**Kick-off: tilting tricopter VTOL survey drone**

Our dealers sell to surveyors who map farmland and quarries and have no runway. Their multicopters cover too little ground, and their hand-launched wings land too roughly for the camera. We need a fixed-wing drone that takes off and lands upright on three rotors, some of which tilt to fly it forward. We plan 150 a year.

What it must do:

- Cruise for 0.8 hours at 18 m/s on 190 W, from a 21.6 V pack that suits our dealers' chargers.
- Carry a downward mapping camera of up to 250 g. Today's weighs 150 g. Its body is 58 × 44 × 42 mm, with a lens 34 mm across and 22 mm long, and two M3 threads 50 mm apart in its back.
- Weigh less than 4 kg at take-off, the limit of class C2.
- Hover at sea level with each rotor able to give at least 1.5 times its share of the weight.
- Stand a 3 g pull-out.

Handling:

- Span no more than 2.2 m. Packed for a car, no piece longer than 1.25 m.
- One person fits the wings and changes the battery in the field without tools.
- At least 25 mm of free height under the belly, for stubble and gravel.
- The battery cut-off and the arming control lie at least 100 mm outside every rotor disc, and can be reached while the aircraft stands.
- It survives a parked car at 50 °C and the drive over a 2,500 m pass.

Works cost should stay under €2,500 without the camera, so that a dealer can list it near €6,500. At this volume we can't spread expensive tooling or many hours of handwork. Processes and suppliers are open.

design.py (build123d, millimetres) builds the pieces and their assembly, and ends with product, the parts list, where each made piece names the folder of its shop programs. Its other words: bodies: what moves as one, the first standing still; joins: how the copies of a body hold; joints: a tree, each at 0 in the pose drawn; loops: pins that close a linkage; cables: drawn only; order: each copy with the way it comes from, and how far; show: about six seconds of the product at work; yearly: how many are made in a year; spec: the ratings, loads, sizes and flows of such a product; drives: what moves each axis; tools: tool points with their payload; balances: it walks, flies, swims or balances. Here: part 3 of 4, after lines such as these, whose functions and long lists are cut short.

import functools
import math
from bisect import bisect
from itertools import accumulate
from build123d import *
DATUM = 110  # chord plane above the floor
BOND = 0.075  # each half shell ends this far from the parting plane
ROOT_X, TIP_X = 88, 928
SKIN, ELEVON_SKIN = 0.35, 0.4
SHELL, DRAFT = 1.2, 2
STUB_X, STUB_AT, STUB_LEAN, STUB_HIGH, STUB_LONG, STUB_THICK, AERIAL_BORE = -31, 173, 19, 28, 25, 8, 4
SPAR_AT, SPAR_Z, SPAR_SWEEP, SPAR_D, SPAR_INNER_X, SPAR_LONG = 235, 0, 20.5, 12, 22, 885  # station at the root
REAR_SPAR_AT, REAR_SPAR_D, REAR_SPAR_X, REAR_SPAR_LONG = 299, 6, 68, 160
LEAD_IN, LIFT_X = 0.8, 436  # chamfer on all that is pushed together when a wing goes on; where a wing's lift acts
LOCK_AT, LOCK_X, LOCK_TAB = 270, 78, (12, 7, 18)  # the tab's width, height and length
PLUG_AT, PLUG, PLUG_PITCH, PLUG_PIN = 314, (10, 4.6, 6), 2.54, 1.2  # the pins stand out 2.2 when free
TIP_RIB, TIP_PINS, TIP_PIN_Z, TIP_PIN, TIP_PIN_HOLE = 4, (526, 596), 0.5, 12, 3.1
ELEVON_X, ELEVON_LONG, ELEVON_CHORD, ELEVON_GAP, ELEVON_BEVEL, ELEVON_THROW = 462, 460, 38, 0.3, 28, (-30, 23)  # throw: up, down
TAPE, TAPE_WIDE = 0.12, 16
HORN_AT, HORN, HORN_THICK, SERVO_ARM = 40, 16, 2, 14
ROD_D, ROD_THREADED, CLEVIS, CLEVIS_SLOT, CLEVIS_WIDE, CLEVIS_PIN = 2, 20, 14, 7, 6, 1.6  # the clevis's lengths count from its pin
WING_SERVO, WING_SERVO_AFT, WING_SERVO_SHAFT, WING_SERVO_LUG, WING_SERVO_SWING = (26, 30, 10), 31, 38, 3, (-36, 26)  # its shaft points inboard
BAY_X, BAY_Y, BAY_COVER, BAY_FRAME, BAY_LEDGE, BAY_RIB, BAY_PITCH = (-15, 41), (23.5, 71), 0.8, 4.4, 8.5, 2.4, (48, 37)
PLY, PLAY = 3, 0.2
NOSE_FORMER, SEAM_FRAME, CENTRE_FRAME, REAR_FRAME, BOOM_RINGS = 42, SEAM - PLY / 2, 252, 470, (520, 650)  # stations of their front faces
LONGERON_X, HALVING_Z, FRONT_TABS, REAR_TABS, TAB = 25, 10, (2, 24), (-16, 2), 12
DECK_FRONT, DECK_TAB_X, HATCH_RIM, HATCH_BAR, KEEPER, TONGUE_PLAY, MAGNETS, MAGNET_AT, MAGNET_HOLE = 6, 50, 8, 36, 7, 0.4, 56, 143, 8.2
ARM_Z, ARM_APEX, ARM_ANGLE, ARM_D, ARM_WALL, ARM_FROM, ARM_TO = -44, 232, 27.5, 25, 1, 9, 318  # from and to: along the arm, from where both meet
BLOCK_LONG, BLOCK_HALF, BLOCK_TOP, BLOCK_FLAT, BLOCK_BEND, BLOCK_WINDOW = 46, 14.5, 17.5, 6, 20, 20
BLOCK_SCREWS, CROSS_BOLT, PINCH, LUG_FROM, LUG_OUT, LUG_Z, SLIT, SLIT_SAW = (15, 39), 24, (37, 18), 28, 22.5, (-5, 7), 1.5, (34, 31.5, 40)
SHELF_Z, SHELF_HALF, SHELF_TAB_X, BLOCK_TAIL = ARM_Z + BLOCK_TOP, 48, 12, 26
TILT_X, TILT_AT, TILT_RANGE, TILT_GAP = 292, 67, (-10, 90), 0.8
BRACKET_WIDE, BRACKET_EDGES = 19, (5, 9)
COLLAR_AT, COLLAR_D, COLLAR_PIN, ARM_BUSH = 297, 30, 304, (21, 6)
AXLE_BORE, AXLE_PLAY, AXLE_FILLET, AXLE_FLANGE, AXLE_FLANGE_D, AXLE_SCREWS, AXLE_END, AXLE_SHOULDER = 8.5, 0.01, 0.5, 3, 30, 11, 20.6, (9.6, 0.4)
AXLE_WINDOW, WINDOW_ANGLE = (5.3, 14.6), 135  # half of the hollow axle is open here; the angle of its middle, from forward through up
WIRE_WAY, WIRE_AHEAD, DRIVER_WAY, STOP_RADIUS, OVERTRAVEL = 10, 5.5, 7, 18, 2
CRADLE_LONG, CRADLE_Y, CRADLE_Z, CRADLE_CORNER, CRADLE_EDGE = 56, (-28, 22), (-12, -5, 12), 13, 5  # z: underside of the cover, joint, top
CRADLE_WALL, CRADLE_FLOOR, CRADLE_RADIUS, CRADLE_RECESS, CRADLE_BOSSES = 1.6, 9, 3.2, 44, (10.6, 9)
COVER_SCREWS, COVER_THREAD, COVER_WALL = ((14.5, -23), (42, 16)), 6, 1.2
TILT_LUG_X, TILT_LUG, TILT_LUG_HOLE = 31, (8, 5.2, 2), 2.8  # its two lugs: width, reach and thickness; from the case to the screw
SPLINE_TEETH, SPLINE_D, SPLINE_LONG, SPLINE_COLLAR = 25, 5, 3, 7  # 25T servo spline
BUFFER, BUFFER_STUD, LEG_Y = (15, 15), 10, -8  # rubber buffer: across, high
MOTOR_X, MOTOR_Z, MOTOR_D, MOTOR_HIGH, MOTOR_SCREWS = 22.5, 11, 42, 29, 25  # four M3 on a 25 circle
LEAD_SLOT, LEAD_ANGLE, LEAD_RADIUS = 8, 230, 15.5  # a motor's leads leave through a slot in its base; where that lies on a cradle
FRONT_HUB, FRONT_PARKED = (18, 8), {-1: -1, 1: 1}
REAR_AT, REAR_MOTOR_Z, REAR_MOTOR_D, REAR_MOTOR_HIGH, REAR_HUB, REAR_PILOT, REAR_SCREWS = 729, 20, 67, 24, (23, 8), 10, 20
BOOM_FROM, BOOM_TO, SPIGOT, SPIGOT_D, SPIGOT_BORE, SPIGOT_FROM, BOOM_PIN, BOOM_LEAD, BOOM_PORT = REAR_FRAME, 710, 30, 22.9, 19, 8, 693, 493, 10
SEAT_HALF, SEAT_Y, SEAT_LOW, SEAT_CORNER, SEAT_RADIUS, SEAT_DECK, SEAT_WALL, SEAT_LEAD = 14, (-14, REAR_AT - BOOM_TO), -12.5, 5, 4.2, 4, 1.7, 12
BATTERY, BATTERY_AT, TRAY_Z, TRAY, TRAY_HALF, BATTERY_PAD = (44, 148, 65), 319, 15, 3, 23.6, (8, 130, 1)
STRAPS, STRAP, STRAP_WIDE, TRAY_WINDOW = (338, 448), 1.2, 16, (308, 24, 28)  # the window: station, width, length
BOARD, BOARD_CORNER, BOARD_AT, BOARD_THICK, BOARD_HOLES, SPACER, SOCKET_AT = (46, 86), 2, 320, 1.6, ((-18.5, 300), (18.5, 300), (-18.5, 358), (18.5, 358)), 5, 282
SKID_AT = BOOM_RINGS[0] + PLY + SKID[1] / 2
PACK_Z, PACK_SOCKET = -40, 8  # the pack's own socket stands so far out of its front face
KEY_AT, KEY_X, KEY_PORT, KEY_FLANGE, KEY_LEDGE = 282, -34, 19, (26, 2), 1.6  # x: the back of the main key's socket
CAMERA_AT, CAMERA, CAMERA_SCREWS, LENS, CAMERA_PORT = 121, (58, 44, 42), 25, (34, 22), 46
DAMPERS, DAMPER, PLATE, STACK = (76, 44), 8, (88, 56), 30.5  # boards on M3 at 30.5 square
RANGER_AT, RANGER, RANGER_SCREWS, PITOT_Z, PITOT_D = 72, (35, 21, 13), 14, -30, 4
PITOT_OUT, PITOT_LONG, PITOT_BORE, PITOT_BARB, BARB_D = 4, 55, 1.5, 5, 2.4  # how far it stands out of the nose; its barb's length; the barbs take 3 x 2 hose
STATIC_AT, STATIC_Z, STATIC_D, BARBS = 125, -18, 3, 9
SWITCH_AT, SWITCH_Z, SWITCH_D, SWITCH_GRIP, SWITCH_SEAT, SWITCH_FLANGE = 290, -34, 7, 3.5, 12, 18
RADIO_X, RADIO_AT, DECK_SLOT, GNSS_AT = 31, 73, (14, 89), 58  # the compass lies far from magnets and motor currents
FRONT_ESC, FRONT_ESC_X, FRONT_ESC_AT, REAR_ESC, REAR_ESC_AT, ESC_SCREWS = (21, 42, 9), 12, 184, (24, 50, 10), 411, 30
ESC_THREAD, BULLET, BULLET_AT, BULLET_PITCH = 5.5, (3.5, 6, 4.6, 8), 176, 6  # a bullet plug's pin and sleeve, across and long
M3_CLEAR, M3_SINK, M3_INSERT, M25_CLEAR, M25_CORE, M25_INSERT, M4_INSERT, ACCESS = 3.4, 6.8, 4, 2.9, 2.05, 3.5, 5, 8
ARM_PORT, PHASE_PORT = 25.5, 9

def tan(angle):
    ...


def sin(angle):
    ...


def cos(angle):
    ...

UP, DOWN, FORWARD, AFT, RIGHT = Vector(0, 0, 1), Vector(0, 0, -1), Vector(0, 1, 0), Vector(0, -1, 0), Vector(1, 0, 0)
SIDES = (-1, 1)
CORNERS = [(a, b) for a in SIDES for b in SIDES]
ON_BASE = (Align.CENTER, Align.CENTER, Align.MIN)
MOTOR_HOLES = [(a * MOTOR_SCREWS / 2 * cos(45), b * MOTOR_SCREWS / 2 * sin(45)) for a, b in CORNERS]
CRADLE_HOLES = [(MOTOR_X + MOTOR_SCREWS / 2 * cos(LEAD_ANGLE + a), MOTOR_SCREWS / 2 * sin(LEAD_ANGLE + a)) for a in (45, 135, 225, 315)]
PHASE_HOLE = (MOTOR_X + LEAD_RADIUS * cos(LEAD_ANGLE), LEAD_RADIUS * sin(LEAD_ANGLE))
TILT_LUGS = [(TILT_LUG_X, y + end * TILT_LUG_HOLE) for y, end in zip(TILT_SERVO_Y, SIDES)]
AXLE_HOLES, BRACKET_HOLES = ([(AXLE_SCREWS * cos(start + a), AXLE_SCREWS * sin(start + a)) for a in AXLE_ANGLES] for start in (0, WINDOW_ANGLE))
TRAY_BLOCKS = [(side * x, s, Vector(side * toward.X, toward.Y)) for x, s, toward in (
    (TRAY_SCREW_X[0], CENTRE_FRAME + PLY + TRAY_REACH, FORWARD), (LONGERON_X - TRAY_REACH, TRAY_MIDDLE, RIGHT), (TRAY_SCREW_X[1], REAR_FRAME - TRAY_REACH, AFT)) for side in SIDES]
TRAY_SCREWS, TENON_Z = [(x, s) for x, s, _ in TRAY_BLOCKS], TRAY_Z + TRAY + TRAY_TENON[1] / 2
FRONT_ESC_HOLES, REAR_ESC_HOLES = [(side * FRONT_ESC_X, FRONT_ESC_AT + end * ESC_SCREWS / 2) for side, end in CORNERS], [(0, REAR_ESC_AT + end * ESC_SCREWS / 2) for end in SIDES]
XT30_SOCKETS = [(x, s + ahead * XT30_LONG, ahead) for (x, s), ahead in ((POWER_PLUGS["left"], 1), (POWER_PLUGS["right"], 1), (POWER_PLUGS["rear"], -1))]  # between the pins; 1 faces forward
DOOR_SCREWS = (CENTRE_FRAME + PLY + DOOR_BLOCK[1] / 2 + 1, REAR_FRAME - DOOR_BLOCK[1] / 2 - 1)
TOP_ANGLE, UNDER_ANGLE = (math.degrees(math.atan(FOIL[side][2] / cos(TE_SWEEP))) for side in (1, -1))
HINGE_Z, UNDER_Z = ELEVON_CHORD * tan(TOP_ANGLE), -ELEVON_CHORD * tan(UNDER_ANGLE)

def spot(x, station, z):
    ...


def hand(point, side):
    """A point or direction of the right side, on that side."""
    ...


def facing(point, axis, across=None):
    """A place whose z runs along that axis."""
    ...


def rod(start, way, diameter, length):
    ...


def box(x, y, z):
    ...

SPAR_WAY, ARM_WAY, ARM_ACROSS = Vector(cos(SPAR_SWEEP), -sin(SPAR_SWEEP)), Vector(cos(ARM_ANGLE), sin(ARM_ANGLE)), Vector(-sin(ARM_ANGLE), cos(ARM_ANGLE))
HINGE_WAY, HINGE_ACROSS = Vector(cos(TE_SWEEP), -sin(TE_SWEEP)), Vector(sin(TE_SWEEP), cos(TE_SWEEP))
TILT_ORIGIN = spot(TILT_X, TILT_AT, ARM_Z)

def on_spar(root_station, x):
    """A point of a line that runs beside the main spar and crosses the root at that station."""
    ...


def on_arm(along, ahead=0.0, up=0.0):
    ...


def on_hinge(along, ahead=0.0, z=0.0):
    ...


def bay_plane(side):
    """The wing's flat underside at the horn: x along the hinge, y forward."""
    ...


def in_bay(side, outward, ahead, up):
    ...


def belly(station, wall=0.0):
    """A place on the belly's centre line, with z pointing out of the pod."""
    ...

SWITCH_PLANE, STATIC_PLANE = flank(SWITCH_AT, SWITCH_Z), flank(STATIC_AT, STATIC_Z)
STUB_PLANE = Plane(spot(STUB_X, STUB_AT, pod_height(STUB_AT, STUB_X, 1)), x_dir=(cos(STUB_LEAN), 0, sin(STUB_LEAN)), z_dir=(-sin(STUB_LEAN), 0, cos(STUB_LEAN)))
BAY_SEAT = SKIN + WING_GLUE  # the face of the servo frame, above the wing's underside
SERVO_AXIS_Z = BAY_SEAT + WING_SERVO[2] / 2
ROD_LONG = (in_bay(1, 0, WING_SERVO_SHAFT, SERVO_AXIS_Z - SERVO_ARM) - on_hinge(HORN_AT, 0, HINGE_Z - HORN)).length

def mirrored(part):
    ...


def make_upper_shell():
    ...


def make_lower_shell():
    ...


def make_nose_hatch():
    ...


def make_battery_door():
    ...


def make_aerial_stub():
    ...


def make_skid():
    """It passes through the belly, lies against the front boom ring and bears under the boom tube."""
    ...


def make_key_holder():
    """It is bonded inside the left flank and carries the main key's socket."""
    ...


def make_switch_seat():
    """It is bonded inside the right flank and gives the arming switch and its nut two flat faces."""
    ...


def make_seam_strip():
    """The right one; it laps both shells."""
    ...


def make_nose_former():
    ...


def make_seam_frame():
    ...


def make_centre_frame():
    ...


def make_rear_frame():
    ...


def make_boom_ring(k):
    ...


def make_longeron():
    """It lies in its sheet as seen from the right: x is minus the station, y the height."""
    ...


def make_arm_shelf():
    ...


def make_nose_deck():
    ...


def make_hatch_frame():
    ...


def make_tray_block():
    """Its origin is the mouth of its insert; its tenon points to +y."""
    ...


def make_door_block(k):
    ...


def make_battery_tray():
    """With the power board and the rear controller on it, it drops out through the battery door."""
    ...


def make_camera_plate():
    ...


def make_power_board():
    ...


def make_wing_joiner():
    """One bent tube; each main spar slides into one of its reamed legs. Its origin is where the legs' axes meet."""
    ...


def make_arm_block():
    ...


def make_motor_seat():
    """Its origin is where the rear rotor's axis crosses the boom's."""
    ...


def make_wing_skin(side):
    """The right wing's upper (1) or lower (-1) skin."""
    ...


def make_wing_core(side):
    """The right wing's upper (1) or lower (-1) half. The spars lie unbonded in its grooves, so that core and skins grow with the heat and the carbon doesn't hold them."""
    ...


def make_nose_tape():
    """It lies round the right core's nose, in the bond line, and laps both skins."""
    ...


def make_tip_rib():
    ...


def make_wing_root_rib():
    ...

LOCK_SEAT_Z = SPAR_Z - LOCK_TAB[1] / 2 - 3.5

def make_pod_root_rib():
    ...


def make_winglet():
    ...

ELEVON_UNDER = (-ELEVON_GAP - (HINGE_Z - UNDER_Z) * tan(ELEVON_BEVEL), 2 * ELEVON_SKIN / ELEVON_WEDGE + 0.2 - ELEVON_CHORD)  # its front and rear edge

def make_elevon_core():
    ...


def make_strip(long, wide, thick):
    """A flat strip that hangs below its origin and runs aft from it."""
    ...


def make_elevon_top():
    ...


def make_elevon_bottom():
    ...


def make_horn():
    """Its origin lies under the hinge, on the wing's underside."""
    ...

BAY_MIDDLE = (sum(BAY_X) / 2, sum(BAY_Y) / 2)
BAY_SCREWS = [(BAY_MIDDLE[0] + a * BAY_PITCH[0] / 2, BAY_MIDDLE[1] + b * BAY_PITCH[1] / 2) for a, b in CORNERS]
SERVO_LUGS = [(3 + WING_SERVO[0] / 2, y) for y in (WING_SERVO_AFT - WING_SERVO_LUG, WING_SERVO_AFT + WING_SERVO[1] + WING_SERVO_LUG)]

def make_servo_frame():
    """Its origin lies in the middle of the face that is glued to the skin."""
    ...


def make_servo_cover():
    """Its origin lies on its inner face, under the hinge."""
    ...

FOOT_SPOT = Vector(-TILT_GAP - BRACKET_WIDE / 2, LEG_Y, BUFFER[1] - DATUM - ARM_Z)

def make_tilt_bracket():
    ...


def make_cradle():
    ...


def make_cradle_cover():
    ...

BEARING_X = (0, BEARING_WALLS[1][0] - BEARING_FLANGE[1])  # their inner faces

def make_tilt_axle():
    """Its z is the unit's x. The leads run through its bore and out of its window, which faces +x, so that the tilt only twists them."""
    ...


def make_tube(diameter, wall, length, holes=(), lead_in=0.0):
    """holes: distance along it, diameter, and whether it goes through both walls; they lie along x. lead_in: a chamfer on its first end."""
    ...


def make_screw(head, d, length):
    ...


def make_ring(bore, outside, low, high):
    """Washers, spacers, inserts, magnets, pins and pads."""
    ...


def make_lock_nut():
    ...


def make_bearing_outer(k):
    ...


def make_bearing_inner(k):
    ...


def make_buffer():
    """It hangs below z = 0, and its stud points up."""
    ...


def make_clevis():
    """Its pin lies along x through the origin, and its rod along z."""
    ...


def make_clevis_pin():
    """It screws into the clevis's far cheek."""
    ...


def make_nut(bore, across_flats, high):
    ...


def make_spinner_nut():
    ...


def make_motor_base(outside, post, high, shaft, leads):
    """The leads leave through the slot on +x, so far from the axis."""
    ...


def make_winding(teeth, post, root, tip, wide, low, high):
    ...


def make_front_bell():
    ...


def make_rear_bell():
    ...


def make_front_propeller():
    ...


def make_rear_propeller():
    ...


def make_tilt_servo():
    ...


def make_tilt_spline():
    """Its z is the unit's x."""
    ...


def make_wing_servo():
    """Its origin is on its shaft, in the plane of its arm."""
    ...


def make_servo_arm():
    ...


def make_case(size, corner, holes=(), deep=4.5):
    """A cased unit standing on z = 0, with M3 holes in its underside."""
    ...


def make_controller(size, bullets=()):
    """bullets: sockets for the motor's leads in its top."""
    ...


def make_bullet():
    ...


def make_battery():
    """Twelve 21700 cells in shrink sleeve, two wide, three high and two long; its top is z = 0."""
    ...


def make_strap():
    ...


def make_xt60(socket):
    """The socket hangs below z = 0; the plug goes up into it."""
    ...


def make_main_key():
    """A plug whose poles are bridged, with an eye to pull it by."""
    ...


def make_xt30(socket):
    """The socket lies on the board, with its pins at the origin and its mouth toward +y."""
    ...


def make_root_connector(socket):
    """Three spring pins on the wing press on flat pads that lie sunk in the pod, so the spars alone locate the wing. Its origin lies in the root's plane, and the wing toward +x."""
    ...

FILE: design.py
def make_autopilot():
    with BuildPart() as board:
        with BuildSketch():
            RectangleRounded(42, 46, 3)
            with GridLocations(STACK, STACK, 2, 2):
                Circle(1.6, mode=Mode.SUBTRACT)
        extrude(amount=BOARD_THICK)
        with Locations((0, 0, BOARD_THICK)):
            Box(14, 14, 1.6, align=ON_BASE)
            with Locations((-18, 0), (18, 0)):
                Box(5, 21, 4.3, align=ON_BASE)
            with Locations((0, 19.5)):
                Box(21, 5, 4.3, align=ON_BASE)
            with Locations((0, -18)):
                Box(21, 8, 8.5, align=ON_BASE)
            with Locations((-4, 12), (4, 12)):
                Box(3, 3, 1, align=ON_BASE)
    return board.part


def make_camera():
    """It stands on its back, with the lens toward +z."""
    with BuildPart() as camera:
        add(make_case(CAMERA, 4, [(side * CAMERA_SCREWS, 0) for side in SIDES], 6))
        with Locations((0, 0, CAMERA[2])):
            Cylinder(LENS[0] / 2, LENS[1], align=ON_BASE)
        with Locations((0, 0, CAMERA[2] + LENS[1])):
            Cylinder(LENS[0] / 2 - 4, 3, mode=Mode.SUBTRACT)
    return camera.part


def make_rangefinder():
    with BuildPart() as ranger:
        add(make_case(RANGER, 5, [(side * RANGER_SCREWS, 0) for side in SIDES]))
        with Locations((-6, 0, RANGER[2]), (6, 0, RANGER[2])):
            Cylinder(5, 2, mode=Mode.SUBTRACT)
    return ranger.part


def make_gnss():
    with BuildPart() as gnss:
        Box(22, 22, 4, align=ON_BASE)
        Box(18, 18, 8, align=ON_BASE)
    return gnss.part


def make_push_switch():
    with BuildPart() as switch:
        add([rod((0, 0, -13), UP, 9.5, 13 - SWITCH_GRIP), rod((0, 0, -SWITCH_GRIP), UP, SWITCH_D, 4 + SWITCH_GRIP), rod((0, 0, 4), UP, 4, 4), box((-3, 3), (-0.3, 0.3), (-18, -13))])
    return switch.part


def make_airspeed_sensor():
    """One barb takes the pitot's hose, the other the static port's."""
    with BuildPart() as sensor:
        add(make_case((17, 20, 9), 1.5))
        add([rod((0, end * BARBS / 2, 9), UP, BARB_D, 4) for end in SIDES])
    return sensor.part


def make_pitot_tube():
    # The barb for its hose stands free behind the nose former
    with BuildPart() as tube:
        with BuildSketch():
            Circle(PITOT_D / 2)
        extrude(amount=PITOT_LONG - PITOT_BARB)
        with BuildSketch(Plane.XY.offset(PITOT_LONG - PITOT_BARB)):
            Circle(BARB_D / 2)
        extrude(amount=PITOT_BARB)
        Hole(PITOT_BORE / 2)
    return tube.part


def make_static_port():
    with BuildPart() as port:
        add([rod((0, 0, 0), UP, 2 * STATIC_D, 0.3), rod((0, 0, 0), DOWN, STATIC_D, 7)])
        Cylinder(0.5, 20, mode=Mode.SUBTRACT)
    return port.part


# ---------------------------------------------------------------- where the copies go
AIR = Pos(0, 0, DATUM)
BOARD_Z, PLATE_Z = TRAY_Z + TRAY + SPACER, DAMPER
AUTOPILOT_Z = PLATE_Z + TRAY + SPACER


def at(point, axis=UP, across=None):
    return AIR * facing(point, axis, across)


def both(point, axis=UP, across=None):
    """A place on the right side, and its twin on the left; the left one comes first."""
    return [at(hand(point, side), hand(axis, side), across and hand(across, side)) for side in SIDES]


def in_units(points, axis=UP, across=None):
    """Places in the left tilt unit, then in the right."""
    return [at(hand(TILT_ORIGIN + Vector(p), side), hand(axis, side), across and hand(across, side)) for side in SIDES for p in points]


def across_pod(station):
    return AIR * Location(Plane.XZ.offset(station))


def along_pod(x, thick):
    return [AIR * Location(Plane.YZ.offset(start)) for start in (-x - thick, x)]


def on_elevons(along, ahead=0.0, z=0.0, angle=0.0):
    return [at(hand(on_hinge(along, ahead, z), side), UP, hand(HINGE_WAY, side) * side) * Rot(angle, 0, 0) for side in SIDES]


def in_bays(points, up=1):
    return [at(in_bay(side, *p), bay_plane(side).z_dir * up, bay_plane(side).x_dir) for side in SIDES for p in points]


def horn_eye(side, outward=0.0):
    return hand(on_hinge(HORN_AT + outward, 0, HINGE_Z - HORN), side)


def arm_eye(side, outward=0.0):
    return in_bay(side, outward, WING_SERVO_SHAFT, SERVO_AXIS_Z - SERVO_ARM)


def servo_shaft(side):
    return in_bay(side, 0, WING_SERVO_SHAFT, SERVO_AXIS_Z)


def on_rods(along):
    """A place on each pushrod, so far from the horn's eye."""
    return [at(horn_eye(side), arm_eye(side) - horn_eye(side), hand(HINGE_WAY, side)) * Pos(0, 0, along) for side in SIDES]


WINDOW_WAY = Vector(0, cos(WINDOW_ANGLE), sin(WINDOW_ANGLE))
FRONT_MOTORS = in_units([(MOTOR_X, 0, MOTOR_Z)], UP, Vector(cos(LEAD_ANGLE), sin(LEAD_ANGLE)))
FRONT_ROTORS = [at(hand(TILT_ORIGIN + Vector(MOTOR_X, 0, MOTOR_Z), side), UP, RIGHT) * Rot(0, 0, FRONT_PARKED[side]) for side in SIDES]
REAR_MOTOR = at(spot(0, REAR_AT, REAR_MOTOR_Z), UP, RIGHT)
BEARING_PLACES = [in_units([(x, 0, 0)], RIGHT) for x in BEARING_X]
FEET = [*in_units([FOOT_SPOT]), at(spot(0, SKID_AT, BUFFER[1] - DATUM))]
KEY_PLACE = at(spot(KEY_X, KEY_AT, PACK_Z), RIGHT, FORWARD)
BULLET_Z, BULLETS = SHELF_Z + PLY + FRONT_ESC[2], [k * BULLET_PITCH for k in (-1, 0, 1)]
XT30_PLACES = [at(spot(x, s, BOARD_Z + BOARD_THICK), UP, RIGHT * ahead) for x, s, ahead in XT30_SOCKETS]
DAMPER_SPOTS = [(a * DAMPERS[0] / 2, CAMERA_AT + b * DAMPERS[1] / 2) for a, b in CORNERS]
STACKS = [(x, s, TRAY_Z) for x, s in BOARD_HOLES] + [(a * STACK / 2, CAMERA_AT + b * STACK / 2, PLATE_Z) for a, b in CORNERS]

if __name__ == "__main__":
    tray_block, front_base, front_winding = make_tray_block(), make_motor_base(40, 10, 20, 4, LEAD_RADIUS), make_winding(12, 10, 9, 18, 3.2, 7, 18)
    longeron, tip_rib, servo_frame, horn, seam_strip, nose_tape = make_longeron(), make_tip_rib(), make_servo_frame(), make_horn(), make_seam_strip(), make_nose_tape()
    pushrod, clevis, clevis_pin, rod_nut = make_ring(0, ROD_D, -ROD_THREADED, 0), make_clevis(), make_clevis_pin(), make_nut(ROD_D, 4, 1.6)
    elevon_core, elevon_top, elevon_bottom, tape = make_elevon_core(), make_elevon_top(), make_elevon_bottom(), make_strip(ELEVON_LONG, TAPE_WIDE, TAPE)
    arm = make_tube(ARM_D - 0.05, ARM_WALL, ARM_TO - ARM_FROM, [(CROSS_BOLT - ARM_FROM, 3.1, True), (COLLAR_PIN - ARM_FROM, 3, False)])

    boom = make_tube(ARM_D, ARM_WALL, BOOM_TO - BOOM_FROM, [(BOOM_PIN - BOOM_FROM, 3, True)]).cut(rod((0, 0, BOOM_LEAD - BOOM_FROM), FORWARD, BOOM_PORT, 20))
    spar, rear_spar = make_tube(SPAR_D, 1, SPAR_LONG, lead_in=LEAD_IN / 2), make_tube(REAR_SPAR_D, 1, REAR_SPAR_LONG, lead_in=LEAD_IN / 2)
    root_socket, root_plug = make_root_connector(True), make_root_connector(False)
    axle, outer_rings, inner_rings = make_tilt_axle(), [make_bearing_outer(k) for k in (0, 1)], [make_bearing_inner(k) for k in (0, 1)]
    tilt_servo, tilt_spline, wing_servo, servo_arm = make_tilt_servo(), make_tilt_spline(), make_wing_servo(), make_servo_arm()
    front_bell, front_propeller, spinner, propeller_washer = make_front_bell(), make_front_propeller(), make_spinner_nut(), make_ring(6.1, 17, 0, 1.5)
    button_6, button_8, button_12, small_5, small_8 = (make_screw("button", *size) for size in ((3, 6), (3, 8), (3, 12), (2.5, 5), (2.5, 8)))
    flat_8, flat_14, cap_12, cap_35, tapping, thumb = make_screw("flat", 3, 8), make_screw("flat", 3, 14), make_screw("cap", 3, 12), make_screw("cap", 3, 35), make_screw("pan", 2.2, 6.5), make_screw("thumb", 3, 10)
    centre_screw, door_screw = make_screw("flange", 2.5, 8), make_screw("thumb", 3, 6)
    insert, small_insert, washer, lock_nut, spacer = make_ring(3, M3_INSERT, -5, 0), make_ring(2.5, M25_INSERT, -4, 0), make_ring(3.2, 7, 0, 0.5), make_lock_nut(), make_ring(3.2, 6, 0, SPACER)
    pin_6, pin_8, tip_pin = (make_ring(0, 3, 0, long) for long in (6, 8, TIP_PIN))
    magnet, buffer, foot_insert, damper = make_ring(0, 8, 0, 3), make_buffer(), make_ring(4, M4_INSERT, -6, 0), make_ring(3, 8, 0, DAMPER)
    front_controller, bullet, strap, battery_pad = make_controller(FRONT_ESC, [(x, FRONT_ESC_AT - BULLET_AT) for x in BULLETS]), make_bullet(), make_strap(), make_strip(*BATTERY_PAD)
    socket, plug, small_socket, small_plug = make_xt60(True), make_xt60(False), make_xt30(True), make_xt30(False)
    cable_bush, deck_bush = (make_ring(PHASE_PORT - 1, PHASE_PORT - 0.06, 0, long) for long in (SEAT_DECK, MOTOR_Z - CRADLE_FLOOR))
    arm_bush, blanking_plug = make_ring(ARM_BUSH[0], ARM_D - 2 * ARM_WALL - 0.1, 0, ARM_BUSH[1]), make_ring(0, DRIVER_WAY + 0.7, 0, 3)
    assembly = Compound(children=[
        AIR * make_upper_shell(),  # Upper shell-1
        AIR * make_lower_shell(),  # Lower shell-1
        AIR * make_nose_hatch(),  # Nose hatch-1
        AIR * make_battery_door(),  # Battery door-1
        AIR * Location(STUB_PLANE) * make_aerial_stub(),  # Aerial stub-1
        AIR * make_skid(),  # Skid-1
        AIR * mirrored(seam_strip),  # Left seam strip-1
        AIR * seam_strip,  # Right seam strip-1
        AIR * make_key_holder(),  # Key holder-1
        across_pod(NOSE_FORMER) * make_nose_former(),  # Nose former-1
        across_pod(SEAM_FRAME) * make_seam_frame(),  # Seam frame-1
        across_pod(CENTRE_FRAME) * make_centre_frame(),  # Centre frame-1
        across_pod(REAR_FRAME) * make_rear_frame(),  # Rear frame-1
        across_pod(BOOM_RINGS[0]) * make_boom_ring(0),  # Front boom ring-1
        across_pod(BOOM_RINGS[1]) * make_boom_ring(1),  # Rear boom ring-1
        *[place * longeron for place in along_pod(LONGERON_X, PLY)],  # Longeron
        AIR * Pos(0, 0, SHELF_Z) * make_arm_shelf(),  # Arm shelf-1
        AIR * Pos(0, 0, -PLY) * make_nose_deck(),  # Nose deck-1
        AIR * make_hatch_frame(),  # Hatch frame-1
        *[at(spot(side * MAGNETS, MAGNET_AT, z)) * magnet for z in (-PLY, 0) for side in SIDES],  # Hatch magnet
        *[at(spot(x, s, TRAY_Z + TRAY), UP, toward.cross(UP)) * tray_block for x, s, toward in TRAY_BLOCKS],  # Tray block
        AIR * make_door_block(0),  # Front door block-1
        AIR * make_door_block(1),  # Rear door block-1
        AIR * Pos(0, 0, TRAY_Z) * make_battery_tray(),  # Battery tray-1
        AIR * Pos(spot(0, CAMERA_AT, PLATE_Z)) * make_camera_plate(),  # Camera plate-1
        AIR * Pos(spot(0, BOARD_AT, BOARD_Z)) * make_power_board(),  # Power board-1
        AIR * Pos(on_spar(SPAR_AT, 0)) * make_wing_joiner(),  # Wing joiner-1
        AIR * Pos(on_arm(0)) * make_arm_block(),  # Arm block-1
        AIR * Pos(spot(0, REAR_AT, 0)) * make_motor_seat(),  # Motor seat-1
        at(spot(0, BOOM_FROM, 0), AFT, RIGHT) * boom,  # Boom tube-1
        at(spot(-12, BOOM_PIN, 0), RIGHT) * make_ring(0, 3, 0, 24),  # Boom pin-1
        at(spot(0, BOOM_LEAD, ARM_D / 2)) * make_ring(BOOM_PORT - 1, BOOM_PORT - 0.06, -2.3, 0.7),  # Boom bush-1
        AIR * mirrored(make_pod_root_rib()),  # Left pod root rib-1
        AIR * make_pod_root_rib(),  # Right pod root rib-1
        AIR * mirrored(make_wing_skin(1)),  # Left wing upper skin-1
        AIR * make_wing_skin(1),  # Right wing upper skin-1
        AIR * mirrored(make_wing_skin(-1)),  # Left wing lower skin-1
        AIR * make_wing_skin(-1),  # Right wing lower skin-1
        AIR * mirrored(make_wing_root_rib()),  # Left wing root rib-1
        AIR * make_wing_root_rib(),  # Right wing root rib-1
        AIR * mirrored(make_winglet()),  # Left winglet-1
        AIR * make_winglet(),  # Right winglet-1
        AIR * mirrored(make_wing_core(1)),  # Left wing upper core-1
        AIR * make_wing_core(1),  # Right wing upper core-1
        AIR * mirrored(make_wing_core(-1)),  # Left wing lower core-1
        AIR * make_wing_core(-1),  # Right wing lower core-1
        AIR * mirrored(nose_tape),  # Left nose tape-1
        AIR * nose_tape,  # Right nose tape-1
        *[place * tip_rib for place in along_pod(TIP_X - TIP_RIB, TIP_RIB)],  # Tip rib
        *[at(spot(side * (TIP_X - TIP_RIB), s, TIP_PIN_Z), RIGHT * side) * tip_pin for side in SIDES for s in TIP_PINS],  # Winglet pin
        *[place * spar for place in both(on_spar(SPAR_AT, SPAR_INNER_X), SPAR_WAY)],  # Main spar
        *[place * rear_spar for place in both(on_spar(REAR_SPAR_AT, REAR_SPAR_X), SPAR_WAY)],  # Rear spar
        *[place * elevon_core for place in on_elevons(ELEVON_LONG / 2)],  # Elevon core
        *[place * elevon_top for place in on_elevons(ELEVON_LONG / 2, -ELEVON_GAP, HINGE_Z - ELEVON_GAP * tan(TOP_ANGLE), TOP_ANGLE)],  # Elevon top
        *[place * elevon_bottom for place in on_elevons(ELEVON_LONG / 2, ELEVON_UNDER[0], UNDER_Z - ELEVON_UNDER[0] * tan(UNDER_ANGLE) + ELEVON_SKIN, -UNDER_ANGLE)],  # Elevon bottom
        *[place * Pos(0, TAPE_WIDE / 2, TAPE) * tape for place in on_elevons(ELEVON_LONG / 2, 0, HINGE_Z, TOP_ANGLE)],  # Hinge tape
        *[place * horn for place in in_bays([(0, 0, 0)])],  # Horn
        *[place * pushrod for place in on_rods((ROD_LONG + ROD_THREADED) / 2)],  # Pushrod
        *[place * clevis for rear, front in zip(on_rods(0), on_rods(ROD_LONG)) for place in (rear, front * Rot(180, 0, 0))],  # Clevis
        *[place * rod_nut for rear, front in zip(on_rods(CLEVIS), on_rods(ROD_LONG - CLEVIS)) for place in (rear, front * Rot(180, 0, 0))],  # Clevis nut
        *[at(eye(side, CLEVIS_WIDE / 2), hand(HINGE_WAY, side)) * clevis_pin for side in SIDES for eye in (horn_eye, arm_eye)],  # Clevis pin
        *[place * servo_frame for place in in_bays([(*BAY_MIDDLE, BAY_SEAT)])],  # Servo frame
        in_bays([(0, 0, BAY_SEAT)])[0] * mirrored(make_servo_cover()),  # Left servo cover-1
        in_bays([(0, 0, BAY_SEAT)])[1] * make_servo_cover(),  # Right servo cover-1
        *[at(servo_shaft(side), bay_plane(side).z_dir * side, hand(HINGE_WAY, side)) * wing_servo for side in SIDES],  # Elevon servo
        *[at(servo_shaft(side), bay_plane(side).z_dir, hand(HINGE_WAY, side)) * servo_arm for side in SIDES],  # Elevon servo arm
        *[place * tapping for place in in_bays([(*p, SERVO_AXIS_Z + 1) for p in SERVO_LUGS])],  # Servo screw
        *[place * small_insert for place in in_bays([(*p, BAY_SEAT) for p in BAY_SCREWS], -1)],  # Bay insert
        *[place * small_5 for place in in_bays([(*p, BAY_SEAT - BAY_COVER) for p in BAY_SCREWS], -1)],  # Bay screw, nylon patch
        *[place * root_socket for place in both(on_spar(PLUG_AT, ROOT_X), UP, RIGHT)],  # Root socket
        *[place * root_plug for place in both(on_spar(PLUG_AT, ROOT_X), UP, RIGHT)],  # Root plug
        *[place * insert for place in both(on_spar(LOCK_AT, LOCK_X) + DOWN * LOCK_TAB[1] / 2, DOWN)],  # Lock insert
        *[place * thumb for place in both(on_spar(LOCK_AT, LOCK_X) + UP * (LOCK_SEAT_Z - SPAR_Z), DOWN)],  # Wing thumb screw
        *[place * arm for place in both(on_arm(ARM_FROM), ARM_WAY, DOWN)],  # Arm tube
        *[at(hand(on_arm(u), side), hand(ARM_WAY, side)) * arm_bush for side in SIDES for u in (ARM_FROM, ARM_TO - ARM_BUSH[1])],  # Arm bush
        *[place * cap_35 for place in both(on_arm(CROSS_BOLT, 0, -BLOCK_HALF), DOWN)],  # Cross bolt, thread lock
        *[place * cap_12 for place in both(on_arm(*PINCH, LUG_Z[0]), DOWN)],  # Pinch screw, thread lock
        *[place * washer for u in BLOCK_SCREWS for place in both(on_arm(u, 0, BLOCK_TOP + PLY))],  # Block washer
        *[place * button_8 for u in BLOCK_SCREWS for place in both(on_arm(u, 0, BLOCK_TOP + PLY + 0.5))],  # Block screw, thread lock
        AIR * Pos(hand(TILT_ORIGIN, -1)) * mirrored(make_tilt_bracket()),  # Left tilt bracket-1
        AIR * Pos(TILT_ORIGIN) * make_tilt_bracket(),  # Right tilt bracket-1
        *[place * pin_6 for place in both(on_arm(COLLAR_PIN, 0, -COLLAR_D / 2), UP)],  # Collar pin
        *[place * Rot(180, 0, 0) * foot_insert for place in FEET],  # Foot insert
        *[place * buffer for place in FEET],  # Landing pad
        *[place * blanking_plug for place in in_units([(-TILT_GAP - BRACKET_WIDE, 0, 0)], RIGHT)],  # Blanking plug
        *[place * insert for place in in_units([(-TILT_GAP - AXLE_FLANGE, y, z) for y, z in BRACKET_HOLES], RIGHT)],  # Axle insert
        *[place * axle for place in in_units([(0, 0, 0)], RIGHT, WINDOW_WAY)],  # Tilt axle
        *[place * flat_8 for place in in_units([(-TILT_GAP - 0.05, y, z) for y, z in BRACKET_HOLES], RIGHT)],  # Axle screw, nylon patch
        AIR * Pos(hand(TILT_ORIGIN, -1)) * mirrored(make_cradle()),  # Left cradle-1
        AIR * Pos(TILT_ORIGIN) * make_cradle(),  # Right cradle-1
        AIR * Pos(hand(TILT_ORIGIN, -1)) * mirrored(make_cradle_cover()),  # Left cradle cover-1
        AIR * Pos(TILT_ORIGIN) * make_cradle_cover(),  # Right cradle cover-1
        *[place * small_8 for place in in_units([(x, y, CRADLE_Z[0] + 4) for x, y in COVER_SCREWS], DOWN)],  # Cover screw, nylon patch
        *[place * pin_8 for place in in_units([(4, STOP_RADIUS, 0)], -RIGHT)],  # Stop pin
        at(spot(0, REAR_AT - SEAT_LEAD, REAR_MOTOR_Z - SEAT_DECK)) * cable_bush,  # Cable bush-1
        *[place * deck_bush for place in in_units([(*PHASE_HOLE, CRADLE_FLOOR)])],  # Deck bush
        *[place * outer_rings[0] for place in BEARING_PLACES[0]],  # Axle bearing outer ring
        *[place * inner_rings[0] for place in BEARING_PLACES[0]],  # Axle bearing inner ring
        *[place * outer_rings[1] for place in BEARING_PLACES[1]],  # Tilt bearing outer ring
        *[place * inner_rings[1] for place in BEARING_PLACES[1]],  # Tilt bearing inner ring
        *[at(hand(TILT_ORIGIN, side), UP * side, RIGHT * side) * tilt_servo for side in SIDES],  # Tilt servo
        *[place * tilt_spline for place in in_units([(0, 0, 0)], RIGHT, WINDOW_WAY)],  # Tilt servo output
        *[place * small_8 for place in in_units([(x, y, -TILT_LUG[2] / 2) for x, y in TILT_LUGS], DOWN)],  # Lug screw, nylon patch
        *[place * centre_screw for place in in_units([(AXLE_WINDOW[1], 0, 0)], -RIGHT)],  # Centre screw, nylon patch
        *[place * front_base for place in FRONT_MOTORS],  # Front motor base
        *[place * front_winding for place in FRONT_MOTORS],  # Front motor stator
        *[place * front_bell for place in FRONT_ROTORS],  # Front motor rotor
        *[place * button_6 for place in in_units([(x, y, CRADLE_FLOOR) for x, y in CRADLE_HOLES], DOWN)],  # Front motor screw, thread lock
        *[place * Pos(0, 0, MOTOR_HIGH) * front_propeller for place in FRONT_ROTORS],  # Front propeller
        *[place * Pos(0, 0, MOTOR_HIGH + FRONT_HUB[1]) * propeller_washer for place in FRONT_ROTORS],  # Propeller washer
        *[place * Pos(0, 0, MOTOR_HIGH + FRONT_HUB[1] + 1.5) * spinner for place in FRONT_ROTORS],  # Spinner nut
        REAR_MOTOR * Rot(0, 0, 90) * make_motor_base(36, 16, 18, 6, SEAT_LEAD + 0.5),  # Rear motor base-1
        REAR_MOTOR * make_winding(18, 16, 17, 30, 2.8, 7, 17),  # Rear motor stator-1
        REAR_MOTOR * make_rear_bell(),  # Rear motor rotor-1
        *[REAR_MOTOR * facing((x, y, -SEAT_DECK), DOWN) * button_8 for x, y in MOTOR_HOLES],  # Rear motor screw, thread lock
        REAR_MOTOR * Pos(0, 0, REAR_MOTOR_HIGH) * Rot(0, 0, 90) * make_rear_propeller(),  # Rear propeller-1
        *[REAR_MOTOR * Pos(0, end * REAR_SCREWS / 2, REAR_MOTOR_HIGH + REAR_HUB[1]) * button_12 for end in SIDES],  # Propeller screw, thread lock
        *[at(spot(side * FRONT_ESC_X, FRONT_ESC_AT, SHELF_Z + PLY), UP, RIGHT) * front_controller for side in SIDES],  # Front speed controller
        *[at(spot(side * FRONT_ESC_X + x, BULLET_AT, BULLET_Z)) * bullet for side in SIDES for x in BULLETS],  # Phase plug
        at(spot(0, REAR_ESC_AT, TRAY_Z + TRAY), UP, RIGHT) * make_controller(REAR_ESC),  # Rear speed controller-1
        *[at(spot(x, s, SHELF_Z), DOWN) * button_8 for x, s in FRONT_ESC_HOLES],  # Controller screw, thread lock
        *[AIR * Pos(spot(side * BATTERY_PAD[0], BATTERY_AT + 6, TRAY_Z)) * battery_pad for side in SIDES],  # Battery pad
        AIR * Pos(spot(0, BATTERY_AT, TRAY_Z - BATTERY_PAD[2])) * make_battery(),  # Battery-1
        *[AIR * Pos(spot(0, s, TRAY_Z)) * strap for s in STRAPS],  # Battery strap
        AIR * Pos(spot(0, SOCKET_AT, BOARD_Z)) * socket,  # Battery socket-1
        AIR * Pos(spot(0, SOCKET_AT, BOARD_Z)) * plug,  # Battery plug-1
        at(spot(0, BATTERY_AT + PACK_SOCKET, PACK_Z), AFT, RIGHT) * plug,  # Battery plug-2
        KEY_PLACE * socket,  # Key socket-1
        KEY_PLACE * make_main_key(),  # Main key-1
        *[place * small_socket for place in XT30_PLACES],  # Controller socket
        *[place * small_plug for place in XT30_PLACES],  # Controller plug
        *[at(spot(x, s, TRAY_Z + TRAY), DOWN) * insert for x, s in TRAY_SCREWS],  # Tray insert
        *[at(spot(x, s, TRAY_Z + 0.05), DOWN) * flat_8 for x, s in (*TRAY_SCREWS, *REAR_ESC_HOLES)],  # Tray screw, nylon patch
        *[AIR * Location(belly(s, SHELL).offset(-BOND)) * insert for s in DOOR_SCREWS],  # Door insert
        *[AIR * Location(belly(s, SHELL).offset(SHELL)) * door_screw for s in DOOR_SCREWS],  # Door screw, nylon patch
        *[at(spot(x, s, z + 0.05), DOWN) * flat_14 for x, s, z in STACKS],  # Board screw
        *[at(spot(x, s, z + TRAY)) * spacer for x, s, z in STACKS],  # Board spacer
        *[at(spot(x, s, z + TRAY + SPACER + BOARD_THICK), UP, FORWARD) * lock_nut for x, s, z in STACKS],  # Board nut
        AIR * Pos(spot(0, CAMERA_AT, AUTOPILOT_Z)) * make_autopilot(),  # Autopilot-1
        at(spot(0, CAMERA_AT, PLATE_Z), DOWN, RIGHT) * make_camera(),  # Camera-1
        *[at(spot(side * CAMERA_SCREWS, CAMERA_AT, PLATE_Z + TRAY)) * button_8 for side in SIDES],  # Camera screw, thread lock
        *[at(spot(x, s, 0)) * damper for x, s in DAMPER_SPOTS],  # Damper
        *[at(spot(x, s, z), axis) * button_6 for z, axis in ((-PLY, DOWN), (PLATE_Z + TRAY, UP)) for x, s in DAMPER_SPOTS],  # Damper screw, thread lock
        at(spot(0, RANGER_AT, -PLY), DOWN, RIGHT) * make_rangefinder(),  # Rangefinder-1
        *[at(spot(side * RANGER_SCREWS, RANGER_AT, 0)) * button_6 for side in SIDES],  # Rangefinder screw, thread lock
        AIR * Pos(spot(0, GNSS_AT, 0)) * make_gnss(),  # Satellite receiver-1
        AIR * Pos(spot(-RADIO_X, RADIO_AT, 0)) * make_case((20, 30, 8), 2),  # Telemetry radio-1
        AIR * Pos(spot(RADIO_X, RADIO_AT, 0)) * make_case((14, 24, 6), 1.5),  # Control receiver-1
        at(spot(RADIO_X + 3, RADIO_AT, -PLY), DOWN, RIGHT) * make_airspeed_sensor(),  # Airspeed sensor-1
        at(spot(0, -PITOT_OUT, PITOT_Z), AFT) * make_pitot_tube(),  # Pitot tube-1
        AIR * Location(STATIC_PLANE) * make_static_port(),  # Static port-1
        AIR * Location(SWITCH_PLANE) * make_push_switch(),  # Arming switch-1
        AIR * Location(SWITCH_PLANE) * make_switch_seat(),  # Switch seat-1
        AIR * Location(SWITCH_PLANE) * make_nut(SWITCH_D, 10, 2),  # Switch nut-1
        AIR * Location(STUB_PLANE) * make_ring(0, AERIAL_BORE - 0.2, 1, STUB_HIGH - 2),  # Aerial-1
    ])


# ---------------------------------------------------------------- product
NAME = {-1: "left", 1: "right"}
PAINT, BLACK, STEEL = "#c3cec6 paint", "#141613 plastic", "stainless steel"


def xyz(point, lift=DATUM):
    return [round(point.X, 3), round(point.Y, 3), round(point.Z + lift, 3)]


def way(direction):
    return [round(v, 5) for v in Vector(direction).normalized()]


def every(name, first, last=None):
    return [f"{name}-{k}" for k in range(first if last else 1, (last or first) + 1)]


def of(name, side, count=1):
    """The copies of a piece that lie on that side."""
    return every(name, 1 + count * (side > 0), count * (1 + (side > 0)))


def one(name, side):
    return of(name, side)[0]


def handed(name, side):
    return f"{NAME[side].title()} {name}-1"


def made(names, material, finish):
    return {name: {"folder": name.lower().replace(" ", "_"), "material": material, "finish": finish} for name in names}


def pair(*names):
    return [f"{word} {name}" for name in names for word in ("Left", "Right")]


def bought(name, finish, grams, material=None, **more):
    return {"bought": name, "finish": finish, "grams": grams, **({"material": material} if material else {}), **more}


def tapped(spots, low, high):
    return [{"male": False, "d": 3, "pitch": 0.5, "from": [x, y, low], "to": [x, y, high]} for x, y in spots]


def put(copies, direction=None, travel=30, **more):
    return {"put": [copies] if isinstance(copies, str) else copies, **({"from": way(direction), "travel": travel} if direction is not None else {}), **more}


def path(*moves):
    return [xyz(move, 0) for move in moves]


def group(name, *steps):
    return {"group": name, "steps": list(steps)}


def wires(d, colours, corners, side=1, onto=None):
    """Wires that run together through corners (x, station, z), each taken in a wide bend. onto: a moving body, and the first corner that lies on it."""
    corners = [hand(c if isinstance(c, Vector) else spot(*c), side) for c in corners]
    legs = [b - a for a, b in zip(corners, corners[1:])]
    halves = [0, *(tan(a.get_angle(b) / 2) for a, b in zip(legs, legs[1:])), 0]
    course = [(0, corners[0], legs[0].normalized())]
    for k in range(1, len(legs)):
        a, b = legs[k - 1].normalized(), legs[k].normalized()
        radius = min(max(8 * d, 1.5 / (halves[k] + 1e-3)), *(0.97 * legs[j].length / (halves[j] + halves[j + 1]) for j in (k - 1, k)))
        crown = corners[k] + (b - a).normalized() * radius * (math.hypot(1, halves[k]) - 1)
        bend = [(corners[k] - a * radius * halves[k], a), (crown, (a + b).normalized()), (corners[k] + b * radius * halves[k], b)]
        for p, w in bend if halves[k] > 0.3 else bend[::2]:
            if (p - course[-1][1]).length > 1.5:
                course.append((k, p, w))
    course = [*(c for c in course if (c[1] - corners[-1]).length > 1.5), (len(legs), corners[-1], legs[-1].normalized())]
    across, spread, through = Vector(1, 0.1, 0.2), d / 2 / sin(180 / len(colours)) if len(colours) > 1 else 0, [[] for _ in colours]
    for k, p, w in course:
        across = (across - w * across.dot(w)).normalized()
        for n, points in enumerate(through):
            turn = 360 * n / len(colours)
            points.append([onto[0] if onto and k >= onto[1] else "airframe", xyz(p + (across * cos(turn) + w.cross(across) * sin(turn)) * spread), way(w)])
    return [{"d": d, "finish": f"{colour} rubber", "through": points} for colour, points in zip(colours, through)]


FRAMES = ["Seam frame-1", "Centre frame-1", "Rear frame-1", "Front boom ring-1", "Rear boom ring-1"]
FRONT_MOTOR = "brushless outrunner motor 3510, 580 rpm/V, 22 V 400 W, sensorless, with two shielded bearings and an M6 left-hand shaft"
REAR_MOTOR_NAME = "brushless outrunner motor 6010, 180 rpm/V, 22 V 450 W, with Hall index sensor and two shielded bearings"
TILT_SERVO_NAME = "digital mini servo 30 x 13 x 27, steel gears 300:1, 0.95 N m at 7.4 V, magnetic encoder, two ball bearings, two lugs, 25T spline"
WING_SERVO_NAME = "digital wing servo 30 x 10 x 26, steel gears, 0.6 N m at 7.4 V, potentiometer, with arm"
BEARING_NAMES = {"Axle": "ball bearing 6701ZZ 12 x 18 x 4", "Tilt": "flanged ball bearing MF148ZZ 8 x 14 x 4"}
ESC_THREADS = tapped([(0, end * ESC_SCREWS / 2) for end in SIDES], 0, ESC_THREAD)

pieces = {
    **made(["Upper shell", "Lower shell", "Nose hatch", "Battery door", "Aerial stub", "Skid", "Elevon top", "Elevon bottom", *pair("wing upper skin", "wing lower skin", "tilt bracket", "cradle cover", "servo cover")], "ASA", PAINT),
    **made(["Tray block", "Front door block", "Rear door block", "Servo frame", "Key holder", "Switch seat", *pair("pod root rib", "wing root rib")], "ASA", "dark grey plastic"),
    **made(pair("winglet"), "foam", "#c3cec6 plastic"),  # rigid self-skinning polyurethane
    **made(["Horn"], "ASA", "#c3cec6 plastic"),
    **made(["Nose former", "Seam frame", "Centre frame", "Rear frame", "Front boom ring", "Rear boom ring", "Longeron", "Arm shelf", "Nose deck", "Hatch frame", "Tip rib"], "plywood", "plywood"),
    **made(["Elevon core"], "foam", "light blue foam"),  # rigid extruded polystyrene
    **made(pair("wing upper core", "wing lower core"), "foam", "#d9c9a0 foam"),  # rigid polyurethane board
    **made(["Battery tray", "Camera plate"], "phenolic laminate", "#3b2a20 plastic"),
    **made(["Wing joiner", "Arm block", "Motor seat"], "aluminium 6061-T6", "aluminium"),
    **made(pair("cradle"), "aluminium 6061-T6", PAINT),
    **made(["Tilt axle"], "aluminium 7075-T6", "aluminium"),
    **made(["Power board"], "FR4", "green plastic"),
    "Boom tube": bought("carbon fibre tube 25 x 23 x 240, cut and drilled", BLACK, 28, "carbon fibre"),
    "Arm tube": bought("carbon fibre tube 25 x 23 x 309, twill, cut and drilled", BLACK, 36, "carbon fibre"),
    "Main spar": bought("carbon fibre tube 12 x 10 x 885, roll-wrapped, ground and chamfered", BLACK, 47, "carbon fibre"),
    "Rear spar": bought("carbon fibre tube 6 x 4 x 160, chamfered", BLACK, 4, "carbon fibre"),
    "Hinge tape": bought("polyester hinge tape 16 x 0.12", PAINT, 1.2, "PET", flexible=True),
    **{name: bought("woven glass tape 25 x 0.1, laid in epoxy", "white fabric", 3.5, "fabric", flexible=True) for name in pair("nose tape")},
    **{name: bought("woven glass tape 10 x 0.15, laid in epoxy", "white fabric", 0.8, "fabric", flexible=True) for name in pair("seam strip")},
    "Clevis": bought("nylon clevis M2 x 16", "white plastic", 0.2, "PA6", threads=[{"male": False, "d": ROD_D, "pitch": 0.4, "from": [0, 0, CLEVIS], "to": [0, 0, CLEVIS_SLOT]},
                                                                                {"male": False, "d": CLEVIS_PIN, "pitch": 0.35, "from": [-(HORN_THICK + PLAY) / 2, 0, 0], "to": [-CLEVIS_WIDE / 2, 0, 0]}]),
    "Clevis pin": bought("clevis pin with M1.6 end, locking in the nylon", STEEL, 0.1, "stainless steel 304", threads=[{"male": True, "d": CLEVIS_PIN, "pitch": 0.35, "from": [0, 0, -(CLEVIS_WIDE + HORN_THICK) / 2], "to": [0, 0, -CLEVIS_WIDE - 0.4]}]),

    "Elevon servo": bought(WING_SERVO_NAME, "dark grey plastic", 20), "Elevon servo arm": bought(WING_SERVO_NAME, "black plastic", 2),
    "Tilt servo": bought(TILT_SERVO_NAME, "#7a2a86 paint", 25),
    "Tilt servo output": bought(TILT_SERVO_NAME, "steel", 2, threads=[{"male": False, "d": 2.5, "pitch": 0.45, "from": [0, 0, AXLE_END - SPLINE_LONG], "to": [0, 0, AXLE_END - SPLINE_LONG + COVER_THREAD]}]),
    "Centre screw, nylon patch": bought("flanged button screw M2.5x8 with nylon patch", STEEL, 0.5, "stainless steel 304", threads=[{"male": True, "d": 2.5, "pitch": 0.45, "from": [0, 0, 0], "to": [0, 0, -8]}]),
    "Root socket": bought("three-pole target connector with flat gold pads, 2.54 pitch, 3 A", "black plastic", 0.5),
    "Root plug": bought("three-pole spring-pin connector, 2.54 pitch, 3 A, 1.4 stroke", "black plastic", 0.5),
    "Wing thumb screw": bought("knurled thumb screw DIN 464 M3x10 with nylon patch", STEEL, 3.5, "stainless steel 303", threads=[{"male": True, "d": 3, "pitch": 0.5, "from": [0, 0, 0], "to": [0, 0, -10]}]),
    "Door screw, nylon patch": bought("knurled thumb screw DIN 464 M3x6, aluminium, with nylon patch", "aluminium", 1.2, "aluminium 6061-T6", threads=[{"male": True, "d": 3, "pitch": 0.5, "from": [0, 0, 0], "to": [0, 0, -6]}]),
    "Landing pad": bought("rubber buffer 15 x 15, 45 Shore A, with stud M4x10", "black rubber", 5, "rubber NR", threads=[{"male": True, "d": 4, "pitch": 0.7, "from": [0, 0, 0], "to": [0, 0, BUFFER_STUD]}]),
    **{f"{place} bearing {ring} ring": bought(BEARING_NAMES[place], "steel", grams, "bearing steel 100Cr6") for place, ring, grams in (("Axle", "outer", 2), ("Axle", "inner", 1.1), ("Tilt", "outer", 1.5), ("Tilt", "inner", 0.7))},
    "Front motor base": bought(FRONT_MOTOR, "aluminium", 16, threads=tapped(MOTOR_HOLES, 0, 4.5)), "Front motor stator": bought(FRONT_MOTOR, "copper", 42),
    "Front motor rotor": bought(FRONT_MOTOR, "chrome", 34, threads=[{"male": True, "d": 6, "pitch": 1, "from": [0, 0, MOTOR_HIGH + 17], "to": [0, 0, MOTOR_HIGH + 6]}]),
    "Rear motor base": bought(REAR_MOTOR_NAME, "dark grey paint", 22, threads=tapped(MOTOR_HOLES, 0, 4.5)), "Rear motor stator": bought(REAR_MOTOR_NAME, "copper", 95),
    "Rear motor rotor": bought(REAR_MOTOR_NAME, "aluminium", 63, threads=tapped([(0, end * REAR_SCREWS / 2) for end in SIDES], REAR_MOTOR_HIGH, REAR_MOTOR_HIGH - 5)),
    "Front propeller": bought("carbon propeller 13.2 x 6 inch, clockwise", BLACK, 19, "carbon fibre"),
    "Rear propeller": bought("carbon propeller 25 x 8 inch, anticlockwise", BLACK, 55, "carbon fibre"),
    "Propeller washer": bought("propeller washer 17 x 6 x 1.5", "chrome", 0.8, "aluminium 6061-T6"),
    "Spinner nut": bought("self-locking spinner nut M6 left-hand", "chrome", 3, "aluminium 6061-T6", threads=[{"male": False, "d": 6, "pitch": 1, "from": [0, 0, 0], "to": [0, 0, 9]}]),
    "Front speed controller": bought("brushless speed controller 25 V 30 A with current limit, finned case", "dark grey paint", 17, threads=ESC_THREADS),
    "Rear speed controller": bought("brushless speed controller 25 V 40 A with active brake and index input, finned case", "dark grey paint", 28, threads=ESC_THREADS),
    "Battery": bought("lithium-ion battery pack 6S2P 21700, 21.6 V 9 Ah, 194 Wh, with protection circuit, fuse, thermistor and XT60 socket", "#24508c plastic", 860),
    "Battery strap": bought("hook-and-loop strap 16 x 250", "black fabric", 3, "fabric", flexible=True),
    "Battery socket": bought("XT60 board connector, 60 A", "yellow plastic", 3.5), "Battery plug": bought("XT60 cable plug, 60 A", "yellow plastic", 3.5),
    "Key socket": bought("XT60 cable socket, 60 A", "yellow plastic", 3.5), "Main key": bought("XT60 anti-spark loop key, main battery switch, 60 A", "red plastic", 6),
    "Phase plug": bought("bullet plug 3.5 with sleeve, 40 A", "black plastic", 0.6),
    "Controller socket": bought("XT30PW board connector, 30 A", "yellow plastic", 1.6), "Controller plug": bought("XT30U cable plug, 30 A", "yellow plastic", 0.8),
    "Autopilot": bought("autopilot board 5 V 2 W with processor, gyroscope, accelerometer and barometer", "#1b1b1b plastic", 16, "FR4"),
    "Camera": bought("mapping camera 20 MP, 5 V 3 W", "dark grey plastic", 150, threads=tapped([(side * CAMERA_SCREWS, 0) for side in SIDES], 0, 6)),
    "Rangefinder": bought("laser rangefinder 5 V 0.4 W", "black plastic", 6, threads=tapped([(side * RANGER_SCREWS, 0) for side in SIDES], 0, 4.5)),
    "Satellite receiver": bought("GNSS receiver with compass, 5 V 0.2 W", "#c9b48a plastic", 9),
    "Telemetry radio": bought("telemetry radio 2.4 GHz, 5 V 1 W", "dark grey plastic", 8), "Control receiver": bought("control receiver 2.4 GHz with two chip antennas, 5 V 0.3 W", "black plastic", 3),
    "Airspeed sensor": bought("differential pressure sensor 5 V 0.02 W", "dark grey plastic", 3), "Pitot tube": bought("pitot tube 4 x 55, with a barb for 3 mm hose", "aluminium", 2, "aluminium 6061-T6"),
    "Static port": bought("flush static port for 3 mm hose", "aluminium", 0.2, "aluminium 6061-T6"),
    "Damper": bought("silicone damper 8 x 8 with M3 inserts", "#3a6ea5 rubber", 1, "silicone", threads=tapped([(0, 0)], 0, 3.5) + tapped([(0, 0)], DAMPER, DAMPER - 3.5)),
    "Aerial": bought("sleeve whip aerial 2.4 GHz, 3.8 x 25", "black plastic", 1),
    "Arming switch": bought("push button with M7x0.75 bush, 24 V 1 A", "black plastic", 3, threads=[{"male": True, "d": 7, "pitch": 0.75, "from": [0, 0, 4], "to": [0, 0, -SWITCH_GRIP]}]),
    "Cable bush": bought("nylon bush 9 x 8 x 4", "black plastic", 0.05, "PA6"), "Deck bush": bought("nylon bush 9 x 8 x 2", "black plastic", 0.03, "PA6"), "Boom bush": bought("nylon bush 10 x 9 x 3", "black plastic", 0.05, "PA6"),
    "Arm bush": bought("nylon bush 23 x 21 x 6 with rounded bore", "black plastic", 0.4, "PA6"), "Blanking plug": bought("flush rubber blanking plug for a 7 hole", "#c3cec6 rubber", 0.2, "rubber EPDM"),
    "Battery pad": bought("self-adhesive non-slip strip 8 x 130 x 1", "black foam", 0.3, "foam"),
    "Switch nut": bought("panel nut M7x0.75", "chrome", 0.7, "brass C360", threads=[{"male": False, "d": 7, "pitch": 0.75, "from": [0, 0, 0], "to": [0, 0, 2]}]),
    "Propeller screw, thread lock": {"bought": "ISO7380 M3x12", "finish": STEEL},
    "Board spacer": bought("nylon spacer 6 x 3.2 x 5", "white plastic", 0.1, "PA6"),
    **{name: {"bought": size} for size, names in {
        "ISO7380 M3x6": ["Front motor screw, thread lock", "Damper screw, thread lock", "Rangefinder screw, thread lock"],
        "ISO7380 M3x8": ["Block screw, thread lock", "Rear motor screw, thread lock", "Controller screw, thread lock", "Camera screw, thread lock"],
        "ISO7380 M2.5x5": ["Bay screw, nylon patch"], "ISO7380 M2.5x8": ["Cover screw, nylon patch", "Lug screw, nylon patch"], "ISO10642 M3x8": ["Axle screw, nylon patch", "Tray screw, nylon patch"], "ISO10642 M3x14": ["Board screw"],
        "ISO4762 M3x35": ["Cross bolt, thread lock"], "ISO4762 M3x12": ["Pinch screw, thread lock"], "TAPPING 2.2x6.5": ["Servo screw"], "ISO10511 M3": ["Board nut"], "ISO7089 M3": ["Block washer"],
        "INSERT M3x5": ["Lock insert", "Axle insert", "Tray insert", "Door insert"], "INSERT M2.5x4": ["Bay insert"], "INSERT M4x6": ["Foot insert"],
        "ISO2338 3x12": ["Winglet pin"], "ISO2338 3x6": ["Collar pin"], "ISO2338 3x8": ["Stop pin"], "ISO2338 3x24": ["Boom pin"],
        "MAGNET 8x3": ["Hatch magnet"], "ROD M2x20": ["Pushrod"], "ISO4032 M2": ["Clevis nut"]}.items() for name in names},
}

joins = [
    *([frame, shell, "glue"] for frame in FRAMES + every("Longeron", 2) for shell in ("Upper shell-1", "Lower shell-1")),
    *([longeron, other, "glue"] for longeron in every("Longeron", 2) for other in (*FRAMES[:3], "Arm shelf-1", "Wing joiner-1")),
    *(["Boom tube-1", other, "glue"] for other in (*FRAMES[2:], "Motor seat-1", "Skid-1")),
    *([strip + "-1", shell, "glue"] for strip in pair("seam strip") for shell in ("Upper shell-1", "Lower shell-1")),
    *([a + "-1", b + "-1", "glue"] for a, b in (
        ("Upper shell", "Lower shell"), ("Aerial stub", "Upper shell"), ("Skid", "Lower shell"), ("Skid", "Front boom ring"), ("Arm shelf", "Seam frame"), ("Arm shelf", "Centre frame"), ("Arm block", "Centre frame"), ("Boom bush", "Boom tube"),
        ("Nose deck", "Seam frame"), ("Nose deck", "Lower shell"), ("Nose former", "Nose deck"), ("Nose former", "Lower shell"), ("Hatch frame", "Nose hatch"), ("Front door block", "Centre frame"), ("Rear door block", "Rear frame"),
        ("Satellite receiver", "Nose deck"), ("Telemetry radio", "Nose deck"), ("Control receiver", "Nose deck"), ("Airspeed sensor", "Nose deck"), ("Pitot tube", "Nose former"),
        ("Static port", "Lower shell"), ("Switch seat", "Lower shell"), ("Key holder", "Lower shell"), ("Key socket", "Key holder"))),
    *([pad, "Battery tray-1", "glue"] for pad in every("Battery pad", 2)),
    *([block, wall, "glue"] for block, wall in zip(every("Tray block", 6), (FRAMES[1], FRAMES[1], *every("Longeron", 2), FRAMES[2], FRAMES[2]))),
    *([f"Hatch magnet-{k}", "Nose deck-1" if k < 3 else "Hatch frame-1", "glue"] for k in range(1, 5)),
    ["Hatch magnet-1", "Hatch magnet-3", "magnet"], ["Hatch magnet-2", "Hatch magnet-4", "magnet"],  # the two pairs stand opposite ways up, so that their fields cancel at the compass
    *([f"Tray insert-{k}", f"Tray block-{k}", "press"] for k in range(1, 7)),
    ["Door insert-1", "Front door block-1", "press"], ["Door insert-2", "Rear door block-1", "press"],
    ["Boom pin-1", "Motor seat-1", "press"], ["Cable bush-1", "Motor seat-1", "glue"], ["Foot insert-3", "Skid-1", "press"], ["Aerial-1", "Aerial stub-1", "glue"],
    ["Battery socket-1", "Power board-1", "solder"], ["Battery plug-1", "Battery socket-1", "press"], ["Battery plug-2", "Battery-1", "press"], ["Main key-1", "Key socket-1", "press"],
    *(join for k in (1, 2, 3) for join in ([f"Controller socket-{k}", "Power board-1", "solder"], [f"Controller plug-{k}", f"Controller socket-{k}", "press"])),
    *([strap, other, "tie"] for strap in every("Battery strap", 2) for other in ("Battery-1", "Battery tray-1")),  # closed by hook and loop
]
bodies, joints, drives, loops, wing_groups, arm_groups, cables = {"airframe": []}, [], [], [], [], [], []
